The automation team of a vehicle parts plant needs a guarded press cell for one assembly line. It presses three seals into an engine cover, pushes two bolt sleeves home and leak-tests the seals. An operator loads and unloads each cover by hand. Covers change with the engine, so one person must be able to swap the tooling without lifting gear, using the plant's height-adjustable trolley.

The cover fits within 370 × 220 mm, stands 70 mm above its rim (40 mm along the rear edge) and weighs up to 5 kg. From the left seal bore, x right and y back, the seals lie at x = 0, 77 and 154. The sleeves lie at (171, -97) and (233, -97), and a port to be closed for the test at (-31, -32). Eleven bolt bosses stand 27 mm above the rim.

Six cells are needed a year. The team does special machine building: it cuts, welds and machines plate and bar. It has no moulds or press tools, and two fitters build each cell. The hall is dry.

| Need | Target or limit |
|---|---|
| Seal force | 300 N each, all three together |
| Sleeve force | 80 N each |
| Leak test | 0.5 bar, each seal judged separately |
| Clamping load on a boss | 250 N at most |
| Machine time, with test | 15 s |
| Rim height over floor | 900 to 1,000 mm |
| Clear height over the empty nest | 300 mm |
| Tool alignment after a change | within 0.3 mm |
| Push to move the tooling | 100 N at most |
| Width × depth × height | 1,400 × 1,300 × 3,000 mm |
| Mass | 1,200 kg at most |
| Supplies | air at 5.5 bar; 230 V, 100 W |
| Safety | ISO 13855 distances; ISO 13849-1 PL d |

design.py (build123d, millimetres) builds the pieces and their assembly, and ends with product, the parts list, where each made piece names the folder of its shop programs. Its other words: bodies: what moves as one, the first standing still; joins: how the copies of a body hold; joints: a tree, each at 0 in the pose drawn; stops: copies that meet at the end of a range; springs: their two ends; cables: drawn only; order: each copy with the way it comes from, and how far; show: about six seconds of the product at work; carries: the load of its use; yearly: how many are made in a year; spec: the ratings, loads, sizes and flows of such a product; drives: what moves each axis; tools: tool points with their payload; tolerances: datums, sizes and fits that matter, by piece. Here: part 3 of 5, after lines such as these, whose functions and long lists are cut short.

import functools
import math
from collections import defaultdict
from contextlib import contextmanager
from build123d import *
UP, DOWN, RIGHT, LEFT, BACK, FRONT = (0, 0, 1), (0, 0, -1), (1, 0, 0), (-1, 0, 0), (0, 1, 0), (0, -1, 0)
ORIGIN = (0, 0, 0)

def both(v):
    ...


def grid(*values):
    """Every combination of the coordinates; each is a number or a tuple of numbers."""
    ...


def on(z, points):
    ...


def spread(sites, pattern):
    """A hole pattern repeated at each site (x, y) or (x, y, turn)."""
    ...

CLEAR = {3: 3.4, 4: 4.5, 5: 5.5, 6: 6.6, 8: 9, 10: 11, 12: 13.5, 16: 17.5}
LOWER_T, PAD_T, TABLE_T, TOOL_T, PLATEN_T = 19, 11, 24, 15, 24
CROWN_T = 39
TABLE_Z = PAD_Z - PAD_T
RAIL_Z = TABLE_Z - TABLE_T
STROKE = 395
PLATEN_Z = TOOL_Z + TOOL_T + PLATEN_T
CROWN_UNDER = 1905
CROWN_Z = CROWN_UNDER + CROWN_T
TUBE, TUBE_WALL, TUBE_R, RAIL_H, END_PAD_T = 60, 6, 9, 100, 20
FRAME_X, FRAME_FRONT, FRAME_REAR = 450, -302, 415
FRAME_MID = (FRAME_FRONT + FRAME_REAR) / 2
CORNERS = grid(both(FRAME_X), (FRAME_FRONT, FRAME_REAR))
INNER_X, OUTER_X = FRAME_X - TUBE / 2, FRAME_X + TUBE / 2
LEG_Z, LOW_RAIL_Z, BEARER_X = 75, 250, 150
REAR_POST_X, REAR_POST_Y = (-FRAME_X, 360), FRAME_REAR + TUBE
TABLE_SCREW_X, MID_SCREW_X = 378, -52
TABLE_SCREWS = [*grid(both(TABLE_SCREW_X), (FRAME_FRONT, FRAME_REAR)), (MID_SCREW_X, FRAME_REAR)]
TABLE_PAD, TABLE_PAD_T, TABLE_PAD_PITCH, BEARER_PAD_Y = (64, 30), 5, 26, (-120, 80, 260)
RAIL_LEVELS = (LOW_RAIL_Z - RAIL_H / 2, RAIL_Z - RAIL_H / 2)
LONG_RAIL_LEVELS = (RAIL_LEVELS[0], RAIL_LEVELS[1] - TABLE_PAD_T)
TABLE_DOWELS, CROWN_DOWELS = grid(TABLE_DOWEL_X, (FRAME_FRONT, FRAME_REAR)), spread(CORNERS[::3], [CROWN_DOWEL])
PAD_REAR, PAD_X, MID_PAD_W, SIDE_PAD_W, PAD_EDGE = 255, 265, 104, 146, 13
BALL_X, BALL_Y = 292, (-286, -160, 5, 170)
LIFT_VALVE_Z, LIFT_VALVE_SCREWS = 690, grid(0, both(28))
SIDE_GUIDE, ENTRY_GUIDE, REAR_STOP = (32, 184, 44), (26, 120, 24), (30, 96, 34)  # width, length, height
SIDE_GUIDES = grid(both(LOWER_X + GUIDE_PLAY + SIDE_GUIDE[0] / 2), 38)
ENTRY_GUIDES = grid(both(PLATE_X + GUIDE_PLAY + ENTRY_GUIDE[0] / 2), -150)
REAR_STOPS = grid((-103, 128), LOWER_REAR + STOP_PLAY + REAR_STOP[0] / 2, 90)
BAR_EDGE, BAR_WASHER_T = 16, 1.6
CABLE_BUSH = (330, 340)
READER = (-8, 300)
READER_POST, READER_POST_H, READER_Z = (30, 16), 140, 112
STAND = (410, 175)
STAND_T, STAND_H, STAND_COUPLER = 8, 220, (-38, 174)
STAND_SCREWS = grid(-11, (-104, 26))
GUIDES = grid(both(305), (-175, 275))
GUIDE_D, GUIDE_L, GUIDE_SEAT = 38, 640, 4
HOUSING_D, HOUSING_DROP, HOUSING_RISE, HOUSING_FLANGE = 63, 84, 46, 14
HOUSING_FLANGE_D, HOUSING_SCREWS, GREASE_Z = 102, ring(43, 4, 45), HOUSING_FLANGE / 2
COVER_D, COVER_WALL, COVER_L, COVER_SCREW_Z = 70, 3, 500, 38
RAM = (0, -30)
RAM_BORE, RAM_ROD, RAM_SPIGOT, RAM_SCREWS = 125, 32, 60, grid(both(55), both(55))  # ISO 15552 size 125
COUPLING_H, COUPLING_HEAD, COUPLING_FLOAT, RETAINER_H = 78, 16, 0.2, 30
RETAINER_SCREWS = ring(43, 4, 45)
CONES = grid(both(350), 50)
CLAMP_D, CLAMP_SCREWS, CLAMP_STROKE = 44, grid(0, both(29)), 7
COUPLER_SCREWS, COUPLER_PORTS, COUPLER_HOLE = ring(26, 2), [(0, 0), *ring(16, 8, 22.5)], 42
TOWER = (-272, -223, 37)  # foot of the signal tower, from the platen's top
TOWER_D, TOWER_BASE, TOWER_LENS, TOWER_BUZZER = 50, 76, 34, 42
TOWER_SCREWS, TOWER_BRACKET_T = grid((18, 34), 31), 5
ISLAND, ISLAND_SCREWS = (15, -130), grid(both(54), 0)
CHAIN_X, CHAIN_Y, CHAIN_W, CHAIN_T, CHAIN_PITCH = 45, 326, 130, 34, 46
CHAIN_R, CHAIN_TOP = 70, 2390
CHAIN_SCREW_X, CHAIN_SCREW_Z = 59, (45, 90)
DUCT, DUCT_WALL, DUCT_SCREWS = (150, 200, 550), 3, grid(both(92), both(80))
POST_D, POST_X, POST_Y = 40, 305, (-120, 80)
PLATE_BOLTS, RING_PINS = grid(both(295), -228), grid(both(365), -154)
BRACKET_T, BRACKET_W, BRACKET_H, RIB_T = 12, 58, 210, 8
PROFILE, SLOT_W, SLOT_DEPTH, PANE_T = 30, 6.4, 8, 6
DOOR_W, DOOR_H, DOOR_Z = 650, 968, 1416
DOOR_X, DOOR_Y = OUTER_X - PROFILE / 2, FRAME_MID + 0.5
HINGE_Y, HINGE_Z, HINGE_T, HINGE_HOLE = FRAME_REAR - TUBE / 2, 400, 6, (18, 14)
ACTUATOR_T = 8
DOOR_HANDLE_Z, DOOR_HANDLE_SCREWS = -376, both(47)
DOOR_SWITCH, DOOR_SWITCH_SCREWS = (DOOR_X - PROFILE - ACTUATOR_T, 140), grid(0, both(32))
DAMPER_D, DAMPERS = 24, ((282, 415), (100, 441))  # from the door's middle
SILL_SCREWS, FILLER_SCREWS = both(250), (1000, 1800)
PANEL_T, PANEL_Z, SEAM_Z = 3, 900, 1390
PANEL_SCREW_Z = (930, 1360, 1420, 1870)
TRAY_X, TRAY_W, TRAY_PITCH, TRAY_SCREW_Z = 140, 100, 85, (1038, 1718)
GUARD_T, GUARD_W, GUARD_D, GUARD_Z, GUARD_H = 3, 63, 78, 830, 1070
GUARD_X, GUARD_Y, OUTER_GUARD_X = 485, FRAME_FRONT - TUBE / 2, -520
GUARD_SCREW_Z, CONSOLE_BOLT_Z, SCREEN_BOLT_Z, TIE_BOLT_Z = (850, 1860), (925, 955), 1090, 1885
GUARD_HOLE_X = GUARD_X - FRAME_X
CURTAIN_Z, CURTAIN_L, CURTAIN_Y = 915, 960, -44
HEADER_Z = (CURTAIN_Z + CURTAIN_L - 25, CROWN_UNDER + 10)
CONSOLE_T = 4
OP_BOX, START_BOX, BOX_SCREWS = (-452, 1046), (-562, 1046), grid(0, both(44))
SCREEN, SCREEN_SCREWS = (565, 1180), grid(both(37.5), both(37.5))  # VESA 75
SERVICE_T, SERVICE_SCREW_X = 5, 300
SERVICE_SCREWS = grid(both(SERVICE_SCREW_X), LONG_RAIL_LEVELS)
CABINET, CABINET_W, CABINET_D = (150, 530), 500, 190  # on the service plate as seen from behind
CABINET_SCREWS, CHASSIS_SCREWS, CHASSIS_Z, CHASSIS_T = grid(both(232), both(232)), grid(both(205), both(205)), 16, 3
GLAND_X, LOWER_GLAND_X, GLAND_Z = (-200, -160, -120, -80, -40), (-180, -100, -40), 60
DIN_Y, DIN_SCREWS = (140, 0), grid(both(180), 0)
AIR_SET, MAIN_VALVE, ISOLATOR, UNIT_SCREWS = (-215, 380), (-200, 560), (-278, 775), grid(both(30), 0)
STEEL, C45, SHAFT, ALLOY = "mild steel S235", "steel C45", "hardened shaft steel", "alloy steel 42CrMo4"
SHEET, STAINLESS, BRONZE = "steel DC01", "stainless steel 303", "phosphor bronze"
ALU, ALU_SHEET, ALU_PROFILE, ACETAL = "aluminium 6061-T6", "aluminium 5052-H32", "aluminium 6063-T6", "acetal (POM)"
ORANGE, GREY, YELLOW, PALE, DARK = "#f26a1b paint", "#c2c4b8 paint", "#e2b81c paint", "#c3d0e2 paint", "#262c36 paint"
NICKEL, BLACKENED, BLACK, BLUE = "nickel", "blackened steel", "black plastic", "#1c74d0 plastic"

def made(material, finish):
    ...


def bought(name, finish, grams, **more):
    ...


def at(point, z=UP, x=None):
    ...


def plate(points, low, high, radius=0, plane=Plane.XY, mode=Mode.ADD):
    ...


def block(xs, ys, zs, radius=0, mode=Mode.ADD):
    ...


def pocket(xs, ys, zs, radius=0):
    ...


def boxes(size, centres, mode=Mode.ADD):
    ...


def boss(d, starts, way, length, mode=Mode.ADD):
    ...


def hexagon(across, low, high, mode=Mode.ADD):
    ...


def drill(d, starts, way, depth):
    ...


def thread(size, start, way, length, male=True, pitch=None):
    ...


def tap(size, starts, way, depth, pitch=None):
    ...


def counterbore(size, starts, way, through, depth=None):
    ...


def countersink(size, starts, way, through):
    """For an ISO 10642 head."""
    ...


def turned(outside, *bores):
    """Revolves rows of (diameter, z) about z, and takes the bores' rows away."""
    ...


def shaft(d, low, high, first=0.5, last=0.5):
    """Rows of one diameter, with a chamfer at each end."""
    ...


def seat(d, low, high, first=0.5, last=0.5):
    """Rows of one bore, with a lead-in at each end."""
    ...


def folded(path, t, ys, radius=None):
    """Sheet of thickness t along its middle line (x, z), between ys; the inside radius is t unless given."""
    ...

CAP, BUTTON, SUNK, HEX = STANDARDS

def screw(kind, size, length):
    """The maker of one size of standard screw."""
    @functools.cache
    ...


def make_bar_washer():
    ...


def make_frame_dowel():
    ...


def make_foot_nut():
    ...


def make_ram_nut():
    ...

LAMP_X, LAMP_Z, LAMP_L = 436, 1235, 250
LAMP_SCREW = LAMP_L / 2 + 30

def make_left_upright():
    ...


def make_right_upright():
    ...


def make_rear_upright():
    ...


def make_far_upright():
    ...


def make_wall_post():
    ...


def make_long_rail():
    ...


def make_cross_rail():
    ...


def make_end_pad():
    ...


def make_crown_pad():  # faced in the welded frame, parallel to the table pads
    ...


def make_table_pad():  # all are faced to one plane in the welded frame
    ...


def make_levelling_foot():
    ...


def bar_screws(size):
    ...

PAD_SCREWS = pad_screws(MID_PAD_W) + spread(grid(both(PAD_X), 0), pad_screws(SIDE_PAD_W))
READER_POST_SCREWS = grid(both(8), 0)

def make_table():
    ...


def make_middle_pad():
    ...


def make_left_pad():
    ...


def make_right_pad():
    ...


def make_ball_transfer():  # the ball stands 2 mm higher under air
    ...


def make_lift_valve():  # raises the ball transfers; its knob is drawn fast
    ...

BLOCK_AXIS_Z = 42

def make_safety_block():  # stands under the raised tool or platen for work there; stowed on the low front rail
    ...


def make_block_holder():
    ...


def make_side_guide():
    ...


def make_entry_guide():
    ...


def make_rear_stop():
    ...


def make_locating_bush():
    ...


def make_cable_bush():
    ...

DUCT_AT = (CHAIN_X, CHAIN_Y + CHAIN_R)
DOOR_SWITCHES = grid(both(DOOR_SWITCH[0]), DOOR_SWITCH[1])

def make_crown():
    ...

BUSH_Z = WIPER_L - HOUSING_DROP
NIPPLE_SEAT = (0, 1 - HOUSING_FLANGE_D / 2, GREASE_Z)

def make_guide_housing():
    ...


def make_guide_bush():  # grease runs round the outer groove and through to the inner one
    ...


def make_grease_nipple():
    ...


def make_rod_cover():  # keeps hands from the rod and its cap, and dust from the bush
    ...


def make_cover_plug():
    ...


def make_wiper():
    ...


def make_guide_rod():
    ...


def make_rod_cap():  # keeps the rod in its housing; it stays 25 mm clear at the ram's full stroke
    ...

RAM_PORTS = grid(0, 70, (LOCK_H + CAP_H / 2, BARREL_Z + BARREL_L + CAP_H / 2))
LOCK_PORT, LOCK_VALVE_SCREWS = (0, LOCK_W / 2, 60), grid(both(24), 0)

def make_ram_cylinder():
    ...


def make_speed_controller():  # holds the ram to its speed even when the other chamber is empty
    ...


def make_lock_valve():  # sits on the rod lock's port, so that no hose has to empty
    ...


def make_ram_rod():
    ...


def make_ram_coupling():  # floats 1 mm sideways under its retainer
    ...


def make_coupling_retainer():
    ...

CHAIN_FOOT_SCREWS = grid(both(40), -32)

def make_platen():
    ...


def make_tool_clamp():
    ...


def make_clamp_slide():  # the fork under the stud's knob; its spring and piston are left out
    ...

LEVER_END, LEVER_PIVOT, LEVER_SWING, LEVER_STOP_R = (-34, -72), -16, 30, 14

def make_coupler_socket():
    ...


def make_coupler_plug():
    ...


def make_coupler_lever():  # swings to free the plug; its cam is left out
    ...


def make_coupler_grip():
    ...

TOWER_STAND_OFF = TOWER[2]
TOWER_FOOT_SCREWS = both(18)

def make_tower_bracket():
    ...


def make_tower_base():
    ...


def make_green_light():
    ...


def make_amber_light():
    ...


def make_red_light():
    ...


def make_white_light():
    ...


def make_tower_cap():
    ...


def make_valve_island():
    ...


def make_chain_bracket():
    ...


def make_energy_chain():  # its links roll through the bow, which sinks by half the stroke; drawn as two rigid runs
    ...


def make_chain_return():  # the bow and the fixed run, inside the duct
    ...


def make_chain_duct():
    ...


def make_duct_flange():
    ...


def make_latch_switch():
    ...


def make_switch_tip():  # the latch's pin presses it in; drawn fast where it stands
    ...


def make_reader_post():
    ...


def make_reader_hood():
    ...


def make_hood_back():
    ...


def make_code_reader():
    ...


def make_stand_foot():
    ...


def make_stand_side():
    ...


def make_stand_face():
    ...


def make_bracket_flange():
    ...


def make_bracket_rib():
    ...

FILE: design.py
# ---------------------------------------------------------------- guards
SLOT_SIDE = [(-SLOT_W / 2, 0), (-SLOT_W / 2, 2), (-6, 2), (-6, 5), (-SLOT_W / 2, SLOT_DEPTH)]
PROFILE_SIDE = [(1.5 - PROFILE / 2, 0), *SLOT_SIDE, *[(-x, y) for x, y in SLOT_SIDE[::-1]], (PROFILE / 2 - 1.5, 0)]
PROFILE_OUTLINE = spread(grid(0, 0, (0, 90, 180, 270)), [(x, y - PROFILE / 2) for x, y in PROFILE_SIDE])
STILE_L, STILE_Y, PANE_GRIP = DOOR_H - 2 * PROFILE, (DOOR_W - PROFILE) / 2, SLOT_DEPTH - 0.5


def guard_profile(low, high):
    plate(PROFILE_OUTLINE, low, high)


def door_stile(holes):
    with BuildPart() as p:
        guard_profile(-STILE_L / 2, STILE_L / 2)
        tap(6, [(0, 0, STILE_L / 2)], DOWN, 17)
        tap(6, [(0, 0, -STILE_L / 2)], UP, 17)
        tap(5, grid(PROFILE / 2 - SLOT_DEPTH, 0, holes), LEFT, PROFILE - 2 * SLOT_DEPTH)
    return p.part


@made(ALU_PROFILE, YELLOW)
def make_hinge_stile():
    return door_stile(tuple(a + b for a, b in grid(both(HINGE_Z), both(HINGE_HOLE[1]))))


@made(ALU_PROFILE, YELLOW)
def make_front_stile():
    return door_stile(tuple(DOOR_HANDLE_Z + z for z in DOOR_HANDLE_SCREWS))


@bought("bow handle, 94 mm between its two M5 holes", BLACK, 45, material="PA6-GF30")
def make_door_handle():
    with BuildPart() as p:
        plate([(-56, 0), (-38, 0), (-38, 30, 8), (38, 30, 8), (38, 0), (56, 0), (56, 40, 14), (-56, 40, 14)], -10, 10, plane=Plane.YZ)
        counterbore(5, grid(0, DOOR_HANDLE_SCREWS, 40), DOWN, 40, 34)
    return p.part


def drilled_profile(low, high, holes, tapped=()):
    with BuildPart() as p:
        guard_profile(low, high)
        counterbore(6, grid(PROFILE / 2, 0, holes), LEFT, PROFILE, SLOT_DEPTH)  # the head passes the lips and bears on the core
        if tapped:
            tap(5, grid(0, SLOT_DEPTH - PROFILE / 2, tapped), BACK, PROFILE - 2 * SLOT_DEPTH)
    return p.part


@made(ALU_PROFILE, YELLOW)
def make_door_rail():
    return drilled_profile(-DOOR_W / 2, DOOR_W / 2, both(STILE_Y), tuple(DOOR_SWITCH[1] - DOOR_Y + y for _, y in DOOR_SWITCH_SCREWS))


@made(ALU_PROFILE, YELLOW)
def make_door_sill():
    return drilled_profile(-DOOR_W / 2, DOOR_W / 2, SILL_SCREWS)


@made(ALU_PROFILE, YELLOW)
def make_filler_stile():
    return drilled_profile(PANEL_Z, CROWN_UNDER - 5, FILLER_SCREWS)


@made("PC", "clear")
def make_door_pane():
    with BuildPart() as p:
        block(both(STILE_Y - PROFILE / 2 + PANE_GRIP), both(STILE_L / 2 + PANE_GRIP), both(PANE_T / 2), 3)
    return p.part


@bought("self-adhesive pane damper 24 x 12", BLACK, 6, material="PA6")
def make_pane_damper():
    with BuildPart() as p:
        boss(DAMPER_D, [ORIGIN], UP, 12)
        fillet(p.edges().sort_by(Axis.Z)[-1], 3)
    return p.part


HINGE_NAME = "guard door hinge 60 x 50"


def hinge_leaf(side, knuckles):
    block((-HINGE_T, 0), sorted((side * 6.5, side * 30)), both(25))
    for low, high in knuckles:
        boss(2 * HINGE_T - 1, [(0, 0, low)], UP, high - low)
        block((0.5 - HINGE_T, 0), sorted((0, side * 7)), (low, high))
    countersink(5, grid(0, side * HINGE_HOLE[0], both(HINGE_HOLE[1])), LEFT, HINGE_T)


@bought(HINGE_NAME, "black paint", 60, material="zinc")
def make_fixed_leaf():
    with BuildPart() as p:
        hinge_leaf(1, [(-25, -12), (12.1, 25)])
        boss(6, [(0, 0, -25)], UP, 50)
    return p.part


@bought(HINGE_NAME, "black paint", 50, material="zinc")
def make_door_leaf():
    with BuildPart() as p:
        hinge_leaf(-1, [(-12, 12)])
        drill(6.1, [(0, 0, -25)], UP, 50)
    return p.part


@bought("coded safety door switch with holding magnet 500 N and permanent latching magnet 30 N, two channels, 24 V 3 W", BLACK, 180, material="PA6-GF30")
def make_door_switch():
    with BuildPart() as p:
        block(both(PROFILE / 2), both(44), (-28, 0), 3)
        counterbore(5, on(-28, DOOR_SWITCH_SCREWS), UP, 28, 20)
    return p.part


@bought("coded armature plate for a guard door", BLACK, 130, material=STEEL)
def make_door_armature():
    with BuildPart() as p:
        block(both(13), both(44), (0, ACTUATOR_T), 3)
        countersink(5, on(ACTUATOR_T, DOOR_SWITCH_SCREWS), DOWN, ACTUATOR_T)
    return p.part


def wall_panel(low, high):
    block((-OUTER_X, REAR_POST_X[1] + TUBE / 2), (low, high), (0, PANEL_T), 2)
    drill(8, [q for q in grid(REAR_POST_X, PANEL_SCREW_Z, 0) if low < q[1] < high], UP, PANEL_T)
    drill(5, [q for q in grid(TRAY_X + 25, TRAY_SCREW_Z, PANEL_T) if low < q[1] < high], DOWN, PANEL_T)


@made(SHEET, PALE)
def make_lower_panel():
    with BuildPart() as p:
        wall_panel(PANEL_Z, SEAM_Z - 1.5)
    return p.part


SLOT_X, SLOT_Z = (-246, 84), 1440
SLOT_COVER_SCREWS = grid(SLOT_X, (SLOT_Z - 25, SLOT_Z + 25))


@made(SHEET, PALE)
def make_upper_panel():
    with BuildPart() as p:
        wall_panel(SEAM_Z + 1.5, CROWN_UNDER - 5)
        pocket(SLOT_X, (SLOT_Z - 17, SLOT_Z + 17), (0, PANEL_T), 17)
        tap(3, on(PANEL_T, SLOT_COVER_SCREWS), DOWN, PANEL_T)
    return p.part


@made(SHEET, DARK)
def make_slot_cover():  # keeps fingers from the platen
    with BuildPart() as p:
        block((SLOT_X[0] - 10, SLOT_X[1] + 10), (SLOT_Z - 35, SLOT_Z + 35), (0, PANEL_T), 5)
        drill(4, on(0, SLOT_COVER_SCREWS), UP, PANEL_T)
    return p.part


@bought("wire mesh cable tray 100 x 35, with two wall clips", "zinc steel", 650, material=STEEL)
def make_cable_tray():
    x, low, high = TRAY_W / 2, 930, 1790
    hoops = tuple(range(995, high, TRAY_PITCH))
    with BuildPart() as p:
        boss(4, on(low, [(-18, -3), (18, -3), *grid(both(x + 3), (-18, -33))]), UP, high - low)
        for z in hoops:
            with BuildLine(Plane.XY.offset(z)):
                FilletPolyline((-x, -37), (-x, -6), (x, -6), (x, -37), radius=6)
            with BuildSketch(Plane((-x, -37, z), z_dir=BACK)):
                Circle(2)
            sweep()
        boxes((54, 3, 20), grid(7, -1.5, TRAY_SCREW_Z))
        drill(5.5, grid(25, 0, TRAY_SCREW_Z), FRONT, 3)
    return p.part


def guard_fold(side):
    """A channel that opens toward the entry and shields the light curtain; its y runs up the guard."""
    x, z = -side * GUARD_T / 2, GUARD_T / 2
    return dict(path=[(-side * GUARD_W, z), (x, z), (x, GUARD_D - z), (-side * GUARD_W, GUARD_D - z)], t=GUARD_T, ys=(GUARD_Z, GUARD_Z + GUARD_H))


CURTAIN_SCREW_Z = (CURTAIN_Z - 15, CURTAIN_Z + CURTAIN_L + 15)


def entry_guard(side):
    x = -side * GUARD_HOLE_X
    with BuildPart() as p:
        folded(**guard_fold(side))
        drill(7.5, grid(x, GUARD_SCREW_Z, 0), UP, GUARD_T)
        drill(16, grid(x, GUARD_SCREW_Z, GUARD_D), DOWN, GUARD_T)  # lets the key through
        drill(6.5, grid(0, CURTAIN_SCREW_Z, -CURTAIN_Y), (-side, 0, 0), GUARD_T)
        drill(6, grid(x, (*CONSOLE_BOLT_Z, SCREEN_BOLT_Z, TIE_BOLT_Z), GUARD_D), DOWN, GUARD_T)
    return p.part


@made(SHEET, YELLOW)
def make_left_guard():
    return entry_guard(-1)


@made(SHEET, YELLOW)
def make_right_guard():
    return entry_guard(1)


CURTAIN_NAME = "safety light curtain type 4, 14 mm, 960 mm, 10 ms, 24 V 4 W, with end brackets"


@bought(CURTAIN_NAME, "#d89a14 paint", 1100, material=ALU)
def make_light_curtain():
    with BuildPart() as p:
        block((-50, -20), both(15), (0, CURTAIN_L), 5)
        pocket((-50, -49), both(8), (10, CURTAIN_L - 10))
    return p.part


@bought(CURTAIN_NAME, BLACK, 40, material="PA6-GF30")
def make_curtain_bracket():
    with BuildPart() as p:
        block((-52, -18), both(17), both(15), 6)
        block((-18, 0), both(10), both(12))
        tap(5, [ORIGIN], LEFT, 14)
    return p.part


LAMP_NAME = "LED tube machine lamp 24 V 6 W, with holders"


@bought(LAMP_NAME, "white plastic", 110, material="PC")
def make_tube_lamp():
    with BuildPart() as p:
        boss(22, [(0, 16, -LAMP_L / 2)], UP, LAMP_L)
        boss(12, [(0, 16, -LAMP_L / 2 - 8)], UP, LAMP_L + 16)
    return p.part


@bought(LAMP_NAME, "#55585c plastic", 20, material="PA6")
def make_lamp_holder():
    with BuildPart() as p:
        boss(20, [(0, 16, LAMP_L / 2)], UP, 16)
        block(both(7), (0, 10), (LAMP_L / 2 + 2, LAMP_L / 2 + 14))
        block(both(7), (0, 4), (LAMP_L / 2 + 2, LAMP_SCREW + 8))
        drill(6, [(0, 0, LAMP_SCREW)], BACK, 4)
        drill(12, [(0, 16, LAMP_L / 2)], UP, 8)
    return p.part


# ---------------------------------------------------------------- operator's controls
CONSOLE_X = (OUTER_GUARD_X - GUARD_HOLE_X, -FRAME_X)
SCREEN_BOLTS = grid(FRAME_X, (CONSOLE_BOLT_Z[0], SCREEN_BOLT_Z))


@made(STEEL, GREY)
def make_operator_plate():
    with BuildPart() as p:
        block((-602, -INNER_X - 2), (910, 1100), (0, CONSOLE_T), 5)
        drill(6.5, grid(CONSOLE_X, CONSOLE_BOLT_Z, 0), UP, CONSOLE_T)
        countersink(4, on(0, spread([OP_BOX, START_BOX], BOX_SCREWS)), UP, CONSOLE_T)
    return p.part


# Its x runs up from the bolts, and its y across the entry from right to left.
HEADER_LOW, HEADER_BEND = HEADER_Z[0] - TIE_BOLT_Z, HEADER_Z[1] - TIE_BOLT_Z - GUARD_T / 2
HEADER = dict(path=[(HEADER_LOW, GUARD_T / 2), (HEADER_BEND, GUARD_T / 2), (HEADER_BEND, 3 - GUARD_D)], t=GUARD_T, ys=(-GUARD_X, GUARD_W - OUTER_GUARD_X))
HEADER_BOLTS = grid((*CONSOLE_X, FRAME_X), TIE_BOLT_Z)


@made(SHEET, YELLOW)
def make_guard_tie():  # ties the three guards, and closes the entry from the curtain's top beams up to the crown
    with BuildPart() as p:
        folded(**HEADER)
        drill(7, [(0, -x, 0) for x, _ in HEADER_BOLTS], UP, GUARD_T)
    return p.part


STOP_NAME = "operator box with emergency stop button, two break contacts, 24 V"
BOX_H, BOX_D = 120, 64


@bought(STOP_NAME, "#9a9f98 paint", 300, material=ALU)
def make_operator_box():
    with BuildPart() as p:
        block(both(38), both(BOX_H / 2), (0, BOX_D), 6)
        tap(4, on(0, BOX_SCREWS), UP, 10)
    return p.part


@bought(STOP_NAME, YELLOW, 40, material=ALU)
def make_operator_lid():
    with BuildPart() as p:
        block(both(35), both(BOX_H / 2 - 3), (BOX_D, BOX_D + 2), 5)
        boss(7, grid(both(26), both(46), BOX_D + 2), UP, 2)
    return p.part


@bought(STOP_NAME, "red plastic", 40, material="PA6")
def make_emergency_stop_button():
    with BuildPart() as p:
        turned([(28, 0), (28, 14), (40, 18), (40, 26), (30, 31)])
    return p.part


@bought("optical touch start button in a guard, 24 V 1 W", YELLOW, 250, material="PC")
def make_start_button():
    with BuildPart() as p:
        block(both(40), both(BOX_H / 2), (0, BOX_D), 6)
        pocket(both(28), both(44), (30, BOX_D), 24)
        boss(36, [(0, 0, 30)], UP, 16)
        tap(4, on(0, BOX_SCREWS), UP, 10)
    return p.part


@bought("parts tray 124 x 66", "stainless steel", 160, material="stainless steel 430", prop=True)
def make_parts_tray():
    with BuildPart() as p:
        for wall, mode in ((0, Mode.ADD), (1.5, Mode.SUBTRACT)):
            for z, w, d in ((2 * wall, 108, 52), (20, 124, 66)):
                with BuildSketch(Plane.XY.offset(z)):
                    RectangleRounded(w - 2 * wall, d - 2 * wall, 14 - wall)
            loft(mode=mode)
    return p.part

@made(STEEL, GREY)
def make_screen_plate():
    x, z = SCREEN
    with BuildPart() as p:
        plate([(432, 910), (x - 40, 910), (x + 55, z - 55), (x + 55, z + 55), (x - 55, z + 55), (432, SCREEN_BOLT_Z + 20)], 0, CONSOLE_T, 8)
        drill(6.5, on(0, SCREEN_BOLTS), UP, CONSOLE_T)
        drill(CLEAR[4], on(0, spread([SCREEN], SCREEN_SCREWS)), UP, CONSOLE_T)
    return p.part


@bought("touch panel 7 inch, 24 V 8 W, VESA 75", BLACK, 800, material="ABS")
def make_touch_panel():
    with BuildPart() as p:
        block(both(100), both(73), (0, 36), 6)
        pocket(both(78), both(48), (35, 36))
        tap(4, on(0, SCREEN_SCREWS), UP, 10)
    return p.part


# ---------------------------------------------------------------- cabinet and air set
@made(STEEL, GREY)
def make_service_plate():
    with BuildPart() as p:
        block((-322, 412), (LOW_RAIL_Z - 75, RAIL_Z - 25), (0, SERVICE_T), 6)
        drill(8, on(0, SERVICE_SCREWS), UP, SERVICE_T)
        tap(5, on(SERVICE_T, spread([CABINET], CABINET_SCREWS)), DOWN, SERVICE_T)
        tap(5, on(SERVICE_T, spread([AIR_SET, MAIN_VALVE, ISOLATOR], UNIT_SCREWS)), DOWN, SERVICE_T)
    return p.part


CABINET_NAME = "steel control cabinet 500 x 500 x 210, IP54, with hinged door, locks and earth studs"
LOWER_GLANDS, EARTH_STUD, DOOR_STUD = grid(LOWER_GLAND_X, -CABINET_W / 2, GLAND_Z), (-150, -236), (200, -200)
CABINET_DOOR_D, CABINET_HINGE_X, CABINET_HINGES = 20, CABINET_W / 2 + 7, both(170)


@bought(CABINET_NAME, GREY, 8500, material=SHEET)
def make_cabinet():
    half = CABINET_W / 2
    with BuildPart() as p:
        block(both(half), both(half), (0, CABINET_D), 4)
        pocket(both(half - 1.5), both(half - 1.5), (2, CABINET_D), 2.5)
        boxes((210, 8, 50), grid(-120, both(half - 4), GLAND_Z))  # gland plates
        boss(16, on(2, CHASSIS_SCREWS), UP, CHASSIS_Z - 2)
        boss(6, on(2, [EARTH_STUD]), UP, 20)
        thread(6, (*EARTH_STUD, 2), UP, 20)
        tap(6, on(CHASSIS_Z, CHASSIS_SCREWS), DOWN, 13)
        tap(20, grid(GLAND_X, half, GLAND_Z), FRONT, 8)
        tap(20, LOWER_GLANDS, BACK, 8)
        drill(6.5, on(0, CABINET_SCREWS), UP, 2)
        for y in CABINET_HINGES:
            z = CABINET_D + CABINET_DOOR_D
            block((half - 1, half + 24), (y - 20, y), (CABINET_D - 20, CABINET_D))
            block((half + 1, half + 24), (y - 20, y), (CABINET_D, z))
            boss(12, [(CABINET_HINGE_X, y - 20, z)], BACK, 20)
            boss(6, [(CABINET_HINGE_X, y, z)], BACK, 18)
    return p.part


@bought(CABINET_NAME, GREY, 3400, material=SHEET)
def make_cabinet_door():
    half = CABINET_W / 2
    with BuildPart() as p:
        block(both(half), both(half), (0, CABINET_DOOR_D), 4)
        pocket(both(half - 1.5), both(half - 1.5), (0, CABINET_DOOR_D - 1.5), 2.5)
        boss(28, grid(35 - half, both(150), CABINET_DOOR_D), UP, 6)  # quarter-turn locks, without their cams and the door's gasket
        boss(6, on(CABINET_DOOR_D, [DOOR_STUD]), DOWN, 16)
        for y in CABINET_HINGES:
            block((half - 1, CABINET_HINGE_X), (y, y + 20), (CABINET_DOOR_D - 6, CABINET_DOOR_D))
            boss(12, [(CABINET_HINGE_X, y, CABINET_DOOR_D)], BACK, 20)
            drill(6.1, [(CABINET_HINGE_X, y, CABINET_DOOR_D)], BACK, 20)
    return p.part


@bought("cable gland M20 x 1.5", BLACK, 12, material="PA6")
def make_cable_gland():  # its rubber insert, with a hole for each cable, is drawn as one bore
    with BuildPart() as p:
        hexagon(24, 0, 5)
        turned(shaft(20, -8, 0, 1, 0) + shaft(23, 0, 24, 0, 3), seat(12, -8, 24, 0, 0))
        thread(20, ORIGIN, DOWN, 8)
    return p.part


@made("galvanised steel DX51D", "zinc steel")
def make_chassis_plate():
    with BuildPart() as p:
        block(both(220), both(220), (0, CHASSIS_T), 4)
        drill(7.5, on(0, CHASSIS_SCREWS), UP, CHASSIS_T)
        drill(5, on(CHASSIS_T, spread(grid(0, DIN_Y), DIN_SCREWS)), DOWN, CHASSIS_T)
    return p.part


@bought("top-hat rail EN 60715, 35 x 7.5 x 380", "zinc steel", 125, material=SHEET)
def make_top_hat_rail():
    with BuildPart() as p:
        block(both(190), both(13.5), (0, 7.5))
        block(both(190), both(17.5), (6.5, 7.5))
        pocket(both(190), both(12.5), (1, 7.5))
        drill(5.2, on(0, DIN_SCREWS), UP, 1)
    return p.part


def rail_module(w, h, d):
    """A housing that clips on the EN 60715 rail, with a row of terminals above and below."""
    with BuildPart() as p:
        block(both(w / 2), both(h / 2), (4, d - 14))
        block(both(w / 2), both(h / 2 - 14), (d - 14, d))
        pocket(both(w), both(17.5), (6.5, 7.5))
        pocket(both(w), both(17), (4, 6.5))
        drill(4, grid(tuple(range(8 - w // 2, w // 2 - 4, 10)), both(h / 2 - 7), d - 14), DOWN, 3)
    return p.part


@bought("PLC 24 V 10 W, 24 inputs, 16 outputs of 0.5 A in two groups, analogue module and fieldbus master", "#4a5058 plastic", 600, material="PC-ABS V0")
def make_logic_controller():
    return rail_module(150, 100, 80)


@bought("safety controller PL e, 5 ms, two-channel inputs, four tested two-pole outputs with feedback inputs, 24 V 4 W", "#e2b81c plastic", 500, material="PC-ABS V0")
def make_safety_controller():
    return rail_module(90, 100, 115)


@bought("power supply 230 V to 24 V 100 W, with fuse", "aluminium", 450, material="PC-ABS V0")
def make_power_supply():
    return rail_module(56, 90, 100)


@bought("circuit breaker 230 V 6 A, two poles", "white plastic", 220, material="PC-ABS V0")
def make_circuit_breaker():
    return rail_module(36, 84, 72)


@bought("terminal strip, 12 ways, 20 A", "#9a9f98 plastic", 180, material="PA6 V0")
def make_terminal_strip():
    return rail_module(126, 56, 46)


@bought("air service unit G1/2: lockable shut-off, filter, regulator 5.5 bar and monitored double dump valve PL e with soft start 24 V 6 W", "#8d949c paint", 2600, material=ALU)
def make_air_service_unit():
    with BuildPart() as p:
        block(both(90), both(32), (0, 66), 5)
        boss(50, [(0, -32, 36)], FRONT, 95)  # filter bowl
        boss(42, grid((-62, 0), 32, 36), BACK, 45)  # shut-off and regulator knobs
        boxes((26, 50, 36), grid((46, 76), 57, 36))  # the dump valve's two coils, each with its spool switch
        boss(28, [(62, -32, 36)], FRONT, 55)  # silencer
        boss(40, [(0, 0, 66)], UP, 16)  # gauge
        counterbore(5, on(66, UNIT_SCREWS), DOWN, 66, 58)
    return p.part


@bought("5/3 solenoid valve G1/2 with silencers and a supply tap for the rod lock, 24 V 3 W", "aluminium", 750, material=ALU)
def make_ram_valve():
    with BuildPart() as p:
        block(both(50), both(24), (0, 40), 3)
        block(both(88), both(16), (4, 36), 3)
        boss(18, grid((-30, 0, 30), 24, 20), BACK, 18)
        counterbore(5, on(40, UNIT_SCREWS), DOWN, 40, 32)
    return p.part


ISOLATOR_GLANDS = grid(both(20), -50, 35)


@bought("enclosed lockable isolator switch 230 V 16 A", "#e2b81c plastic", 300, material="PC V0")
def make_isolator_switch():
    with BuildPart() as p:
        block(both(42), both(50), (0, 70), 6)
        boss(44, [(0, 0, 70)], UP, 8)
        block(both(5), both(22), (78, 96), 3)
        counterbore(5, on(70, UNIT_SCREWS), DOWN, 70, 62)
        tap(20, ISOLATOR_GLANDS, BACK, 10)
    return p.part


# ---------------------------------------------------------------- where each copy sits, in the order of assembly
PLACES, BODIES, JOINS, JOINTS, STOPS, DRIVES, ORDER = defaultdict(list), {"frame": []}, [], [], [], [], []
BENCH = [dict(place=Location(), body="frame", steps=ORDER)]


def world(point):
    return [round(v, 3) for v in (BENCH[-1]["place"] * Pos(point)).position]


def heading(way):
    return [round(a - b, 3) for a, b in zip(world(way), world(ORIGIN))]


def sited(sites, z=0):
    return [Pos(s[0], s[1], z) * Rot(0, 0, s[2] if len(s) > 2 else 0) for s in sites]


def place(make, places=(ORIGIN,), body=None):
    """Adds copies of a piece to a body, and gives their names."""
    names = []
    for p in places:
        PLACES[make.name].append(BENCH[-1]["place"] * (p if isinstance(p, Location) else Pos(p)))
        names.append(f"{make.name}-{len(PLACES[make.name])}")
    BODIES.setdefault(body or BENCH[-1]["body"], []).extend(names)
    return names


def step(names, way=UP, travel=80, path=None, **more):
    move = {"path": [heading(p) for p in path]} if path else {"from": heading(way), "travel": travel}
    BENCH[-1]["steps"].append({"put": names, **move, **more})
    return names


def fit(make, places=(ORIGIN,), way=UP, travel=80, path=None, body=None):
    return step(place(make, places, body), way, travel, path)


def screws(kind, size, length, points, way=UP, body=None):
    return fit(screw(kind, size, length), [at(p, way) for p in points], way, length + 20, body=body)


def join(how, these, those):
    JOINS.extend([a, b, how] for a, b in zip(these, those * len(these) if len(those) == 1 else those))


@contextmanager
def frame_at(where=Location(), body=None):
    """What follows is placed from there."""
    BENCH.append(dict(place=BENCH[-1]["place"] * where, body=body or BENCH[-1]["body"], steps=BENCH[-1]["steps"]))
    yield
    BENCH.pop()


@contextmanager
def group(name, where=Location(), body=None, **move):
    """What follows is built aside, and then fitted as one."""
    with frame_at(where, body):
        steps = BENCH[-1]["steps"] = []
        yield
    BENCH[-1]["steps"].append({"group": name, "steps": steps})
    step(["@" + name], **move)


def joint(name, kind, point, axis, span=None, **more):
    JOINTS.append({"name": name, "type": kind, "on": BENCH[-1]["body"], "moves": name, "at": world(point), "axis": heading(axis), **({"range": list(span)} if span else {}), **more})


def air_axis(name, fixed, moving, point, bore, stroke, speed, way=DOWN, rod=None, brake=False):
    """An air cylinder at 5.5 bar. Its peak is the push down; it is rated at its pull, less a tenth for friction."""
    pair = step(place(fixed, [point]) + place(moving, [point], name), way, 160)
    push = 0.55 * math.pi * bore ** 2 / 4
    pull = push * (1 - ((rod or 0.4 * bore) / bore) ** 2)
    joint(name, "slide", point, DOWN, (0, stroke))
    DRIVES.append({"joint": name, "by": pair, "rated": int(0.9 * pull), "peak": int(push), "speed": speed, "brake": brake})


def coupler(where, lever, tool):
    with frame_at(where):
        unit = step(place(make_coupler_socket) + place(make_coupler_lever, body=lever) + place(make_coupler_grip, body=lever) + place(make_coupler_plug, body=tool), DOWN)
        joint(lever, "hinge", (0, 0, LEVER_PIVOT), LEFT, (0, LEVER_SWING), holds_by=unit[:2])
        STOPS.extend({"joint": lever, "at": end, "between": unit[:2]} for end in (0, LEVER_SWING))


# Frame: MIG welded; the table's and the crown's pads are then faced and their holes made in one setting, and it is painted.
far = fit(make_far_upright, [(-FRAME_X, FRAME_REAR, 0)])
near = fit(make_left_upright, [(-FRAME_X, FRAME_FRONT, 0)])
rails = fit(make_cross_rail, [Pos(-FRAME_X, FRAME_MID, z) * Rot(0, 0, -90) for z in RAIL_LEVELS], LEFT)
front_rails = fit(make_long_rail, grid(0, FRAME_FRONT, LONG_RAIL_LEVELS), RIGHT)
rear_rails = fit(make_long_rail, grid(0, FRAME_REAR, LONG_RAIL_LEVELS), RIGHT)
join("weld", rails + front_rails, near)
join("weld", rails + rear_rails, far)
bearers = fit(make_cross_rail, sited(grid(both(BEARER_X), FRAME_MID, 90), LONG_RAIL_LEVELS[1]), UP, 120)
join("weld", bearers, front_rails[1:])
join("weld", bearers, rear_rails[1:])
near = fit(make_right_upright, [(FRAME_X, FRAME_FRONT, 0)], RIGHT)
far = fit(make_rear_upright, [(FRAME_X, FRAME_REAR, 0)], RIGHT)
rails = fit(make_cross_rail, [Pos(FRAME_X, FRAME_MID, z) * Rot(0, 0, 90) for z in RAIL_LEVELS], RIGHT)
join("weld", rails + front_rails, near)
join("weld", rails + rear_rails, far)
wall_posts = fit(make_wall_post, grid(REAR_POST_X, REAR_POST_Y, 0), BACK)
join("weld", wall_posts[:1], ["Far upright-1"])
join("weld", rear_rails, wall_posts[1:])
UPRIGHTS = ["Left upright-1", "Far upright-1", "Right upright-1", "Rear upright-1"]
join("weld", fit(make_end_pad, on(LEG_Z - END_PAD_T, CORNERS), DOWN, 30), UPRIGHTS)
crown_pads = fit(make_crown_pad, on(CROWN_UNDER - END_PAD_T, CORNERS))
join("weld", crown_pads, UPRIGHTS)
for rail, y in ((front_rails[1], FRAME_FRONT), (rear_rails[1], FRAME_REAR)):
    sites = [(-TABLE_SCREW_X, y, 0), (MID_SCREW_X, y, 0), (TABLE_SCREW_X, y, 180)]
    join("weld", fit(make_table_pad, [where * Pos(TABLE_PAD_PITCH / 2, 0) for where in sited(sites, RAIL_Z - TABLE_PAD_T)]), [rail])
for rail, x in zip(bearers, both(BEARER_X)):
    join("weld", fit(make_table_pad, sited(grid(x, BEARER_PAD_Y, 90), RAIL_Z - TABLE_PAD_T)), [rail])
for k, corner in enumerate(CORNERS, 1):
    with group(f"foot {k}", Pos(corner), way=DOWN):
        fit(make_levelling_foot)
        fit(make_foot_nut, [(0, 0, LEG_Z - END_PAD_T - 8)])

# Table, with the tool's slideway.
with frame_at(Pos(0, 0, TABLE_Z)):
    table = fit(make_table, path=[(0, 0, 20), (0, -900, 0)])
    screws(CAP, 6, 35, on(-7, TABLE_SCREWS))
    join("press", fit(make_frame_dowel, on(-35, TABLE_DOWELS)), table)
    join("press", fit(make_ball_transfer, grid(both(BALL_X), BALL_Y, 0)) + fit(make_locating_bush, on(0, RING_PINS)), table)
    join("snap", fit(make_cable_bush, on(0, [CABLE_BUSH])), table)
    fit(make_middle_pad)
    fit(make_left_pad, [(-PAD_X, 0, 0)])
    fit(make_right_pad, [(PAD_X, 0, 0)])
    screws(CAP, 6, 12, on(PAD_T - 7, PAD_SCREWS))
    for make, sites, size in ((make_side_guide, SIDE_GUIDES, SIDE_GUIDE), (make_entry_guide, ENTRY_GUIDES, ENTRY_GUIDE), (make_rear_stop, REAR_STOPS, REAR_STOP)):
        fit(make, sited(sites))
        fit(make_bar_washer, on(size[2], spread(sites, bar_screws(size))))
        screws(CAP, 8, size[2] + 16, on(size[2] + BAR_WASHER_T, spread(sites, bar_screws(size))))
    with group("code reader", Pos(READER)):
        fit(make_reader_post)
        fit(make_code_reader, [(0, -8, READER_Z)], FRONT)
        fit(make_hood_back, [at((0, 10, 0), FRONT)], BACK)
        screws(CAP, 4, 25, grid(0, 10, (READER_Z - 12, READER_Z + 8)), BACK)
        fit(make_reader_hood, [(0, 0, READER_POST_H)])
        screws(BUTTON, 5, 12, on(READER_POST_H + 2, READER_POST_SCREWS))
    screws(CAP, 6, 35, on(-TABLE_T, spread([READER], READER_POST_SCREWS)), DOWN)
    with group("coupler stand", Pos(STAND)):
        x, z = STAND_COUPLER
        foot = fit(make_stand_foot)
        side = fit(make_stand_side, [Plane.YZ.location])
        join("weld", foot + fit(make_stand_face, [at((x, STAND_T, z), FRONT)], LEFT), side)
    screws(CAP, 8, 20, on(STAND_T, spread([STAND], STAND_SCREWS)))
    LOWER_COUPLER = at((STAND[0] + x, STAND[1], z), BACK)
    coupler(LOWER_COUPLER, "lower lever", "tool change")
    with frame_at(LOWER_COUPLER):
        screws(CAP, 4, 16, on(STAND_T, COUPLER_SCREWS))
with frame_at(at((INNER_X, FRAME_FRONT, LIFT_VALVE_Z), LEFT)):
    fit(make_lift_valve)
    screws(CAP, 5, 16, on(8, LIFT_VALVE_SCREWS))
with frame_at(Pos(0, FRAME_FRONT, LOW_RAIL_Z)):
    cradle = fit(make_block_holder)
    screws(BUTTON, 6, 12, grid(both(TABLE_SCREW_X), 0, 4))
    join("rests", fit(make_safety_block, [at((0, 0, BLOCK_AXIS_Z), RIGHT)]), cradle)

# Crown, with the guides and the ram.
with group("crown", Pos(0, 0, CROWN_Z), travel=200):
    crown = fit(make_crown)
    for k, site in enumerate(GUIDES, 1):
        with group(f"guide {k}", Pos(site), travel=120):
            housing = fit(make_guide_housing)
            join("press", fit(make_guide_bush, [(0, 0, BUSH_Z)], DOWN, 130) + fit(make_wiper, [(0, 0, -HOUSING_DROP)], DOWN), housing)
            fit(make_grease_nipple, [at(NIPPLE_SEAT, FRONT)], FRONT)
    screws(CAP, 8, 25, on(HOUSING_FLANGE, spread(GUIDES, HOUSING_SCREWS)))
    air_axis("platen", make_ram_cylinder, make_ram_rod, (*RAM, 0), RAM_BORE, STROKE, 150, UP, RAM_ROD, brake=True)
    screws(CAP, 12, 60, on(-CROWN_T, spread([RAM], RAM_SCREWS)), DOWN)
    with frame_at(Pos(RAM)):
        fit(make_speed_controller, [at(port, BACK) for port in RAM_PORTS], BACK)
        with frame_at(at(LOCK_PORT, BACK)):
            fit(make_lock_valve)
            screws(CAP, 5, 16, on(8, LOCK_VALVE_SCREWS))
    fit(make_door_switch, on(-CROWN_T, DOOR_SWITCHES), DOWN)
    screws(CAP, 5, 16, on(-CROWN_T - 8, spread(DOOR_SWITCHES, DOOR_SWITCH_SCREWS)), DOWN)
screws(CAP, 16, 60, on(CROWN_Z, CORNERS))  # the crown is shifted until the closed tool runs free, then drawn tight, reamed and dowelled
join("press", fit(make_frame_dowel, on(CROWN_UNDER - 15, CROWN_DOWELS)), crown)

# Platen.
with frame_at(Pos(0, 0, PLATEN_Z), "platen"):
    fit(make_ram_nut, on(COUPLING_H, [RAM]), DOWN)
    with group("coupling", Pos(RAM), way=DOWN):
        fit(make_ram_coupling)
        fit(make_coupling_retainer)
    fit(make_guide_rod, on(-GUIDE_SEAT, GUIDES), UP, 260)
    fit(make_rod_cap, on(GUIDE_L - GUIDE_SEAT, GUIDES))
    screws(CAP, 12, 30, on(GUIDE_L - GUIDE_SEAT + 10, GUIDES))
    freed = {"upper lever": LEVER_SWING}
    with group("platen", path=[(0, 0, -200), (0, -800, 0)]):
        fit(make_platen)
        for k, site in enumerate(on(0, CONES), 1):
            name = f"clamp {k}"
            pair = step(place(make_tool_clamp, [site]) + place(make_clamp_slide, [site], name))
            joint(name, "slide", site, RIGHT, (0, CLAMP_STROKE), holds_by=pair)
            STOPS += [{"joint": name, "at": end, "between": pair} for end in (0, CLAMP_STROKE)]
            freed[name] = CLAMP_STROKE
        fit(make_valve_island, on(0, [ISLAND]))
        screws(CAP, 5, 16, on(8, spread(CONES, CLAMP_SCREWS) + spread([ISLAND], ISLAND_SCREWS)))
        with group("signal tower", Pos(TOWER)):
            fit(make_tower_bracket, [(0, 0, -TOWER_STAND_OFF)])
            tiers = (make_green_light, make_amber_light, make_red_light, make_white_light, make_tower_cap)
            step(place(make_tower_base, [at(ORIGIN, RIGHT, UP)]) + [place(make, [at((TOWER_BASE + k * TOWER_LENS, 0, 0), RIGHT)])[0] for k, make in enumerate(tiers)], RIGHT)
            screws(CAP, 4, 16, grid(-TOWER_BRACKET_T, TOWER_FOOT_SCREWS, 0), LEFT)
        screws(BUTTON, 5, 16, on(TOWER_BRACKET_T, spread([TOWER[:2]], TOWER_SCREWS)))
        fit(make_chain_bracket, sited([(CHAIN_X, CHAIN_Y, 90)]))
        screws(CAP, 6, 12, on(4, spread([(CHAIN_X, CHAIN_Y)], CHAIN_FOOT_SCREWS)))
    screws(CAP, 12, 40, on(-PLATEN_T, GUIDES), DOWN)
    screws(CAP, 10, 45, on(RETAINER_H, spread([RAM], RETAINER_SCREWS)))
    with frame_at(Pos(CHAIN_X, CHAIN_Y)):
        fit(make_energy_chain, travel=200)
        screws(CAP, 6, 16, grid(both(CHAIN_SCREW_X), CHAIN_T / 2 + 4, CHAIN_SCREW_Z), BACK)
with frame_at(Pos(CHAIN_X, CHAIN_Y, CROWN_Z)):
    fit(make_chain_return)
    screws(CAP, 6, 55, grid(both(CHAIN_SCREW_X), 2 * CHAIN_R, -CROWN_T), DOWN)
with group("chain duct", Pos(*DUCT_AT, CROWN_Z), travel=600):
    join("weld", fit(make_duct_flange), fit(make_chain_duct, [(0, 0, 6)]))
screws(CAP, 6, 16, on(CROWN_Z + 6, spread([DUCT_AT], DUCT_SCREWS)))
covers = fit(make_rod_cover, on(CROWN_Z + HOUSING_FLANGE, GUIDES), UP, COVER_L)
screws(BUTTON, 5, 12, [(x, y - COVER_D / 2, CROWN_Z + COVER_SCREW_Z) for x, y in GUIDES], FRONT)
join("press", fit(make_cover_plug, on(CROWN_Z + HOUSING_FLANGE + COVER_L, GUIDES)), covers)


def bracket(make_web):
    """A tapered bracket, MIG welded: flange, web and two ribs. Flange and web are then faced square and drilled."""
    flange, web = fit(make_bracket_flange), fit(make_web, [Plane.XZ.location], DOWN)
    ribs = fit(make_bracket_rib, [Plane.YZ.offset(x).location for x in (-BRACKET_W / 2, BRACKET_W / 2 - RIB_T)], FRONT)
    join("weld", web + ribs, flange)
    join("weld", ribs, web)


def latch_switch(z, tip):
    """A limit switch in a post's inner side; `tip` is how far its plunger reaches past the post's axis."""
    step(place(make_latch_switch, [at((-POST_D / 2, 0, z), LEFT, FRONT)]) + place(make_switch_tip, [at((tip, 0, z), LEFT)]), LEFT, 35)


def web_screws(site, size, length, holes):
    with frame_at(*sited([site])):
        screws(CAP, size, length, [(x, -BRACKET_T, z) for x, z in holes], FRONT)


SPRINGS = []
CLAMPS_OPEN = {f"Clamp slide-{k}": [CLAMP_STROKE, 0, 0] for k in (1, 2)}
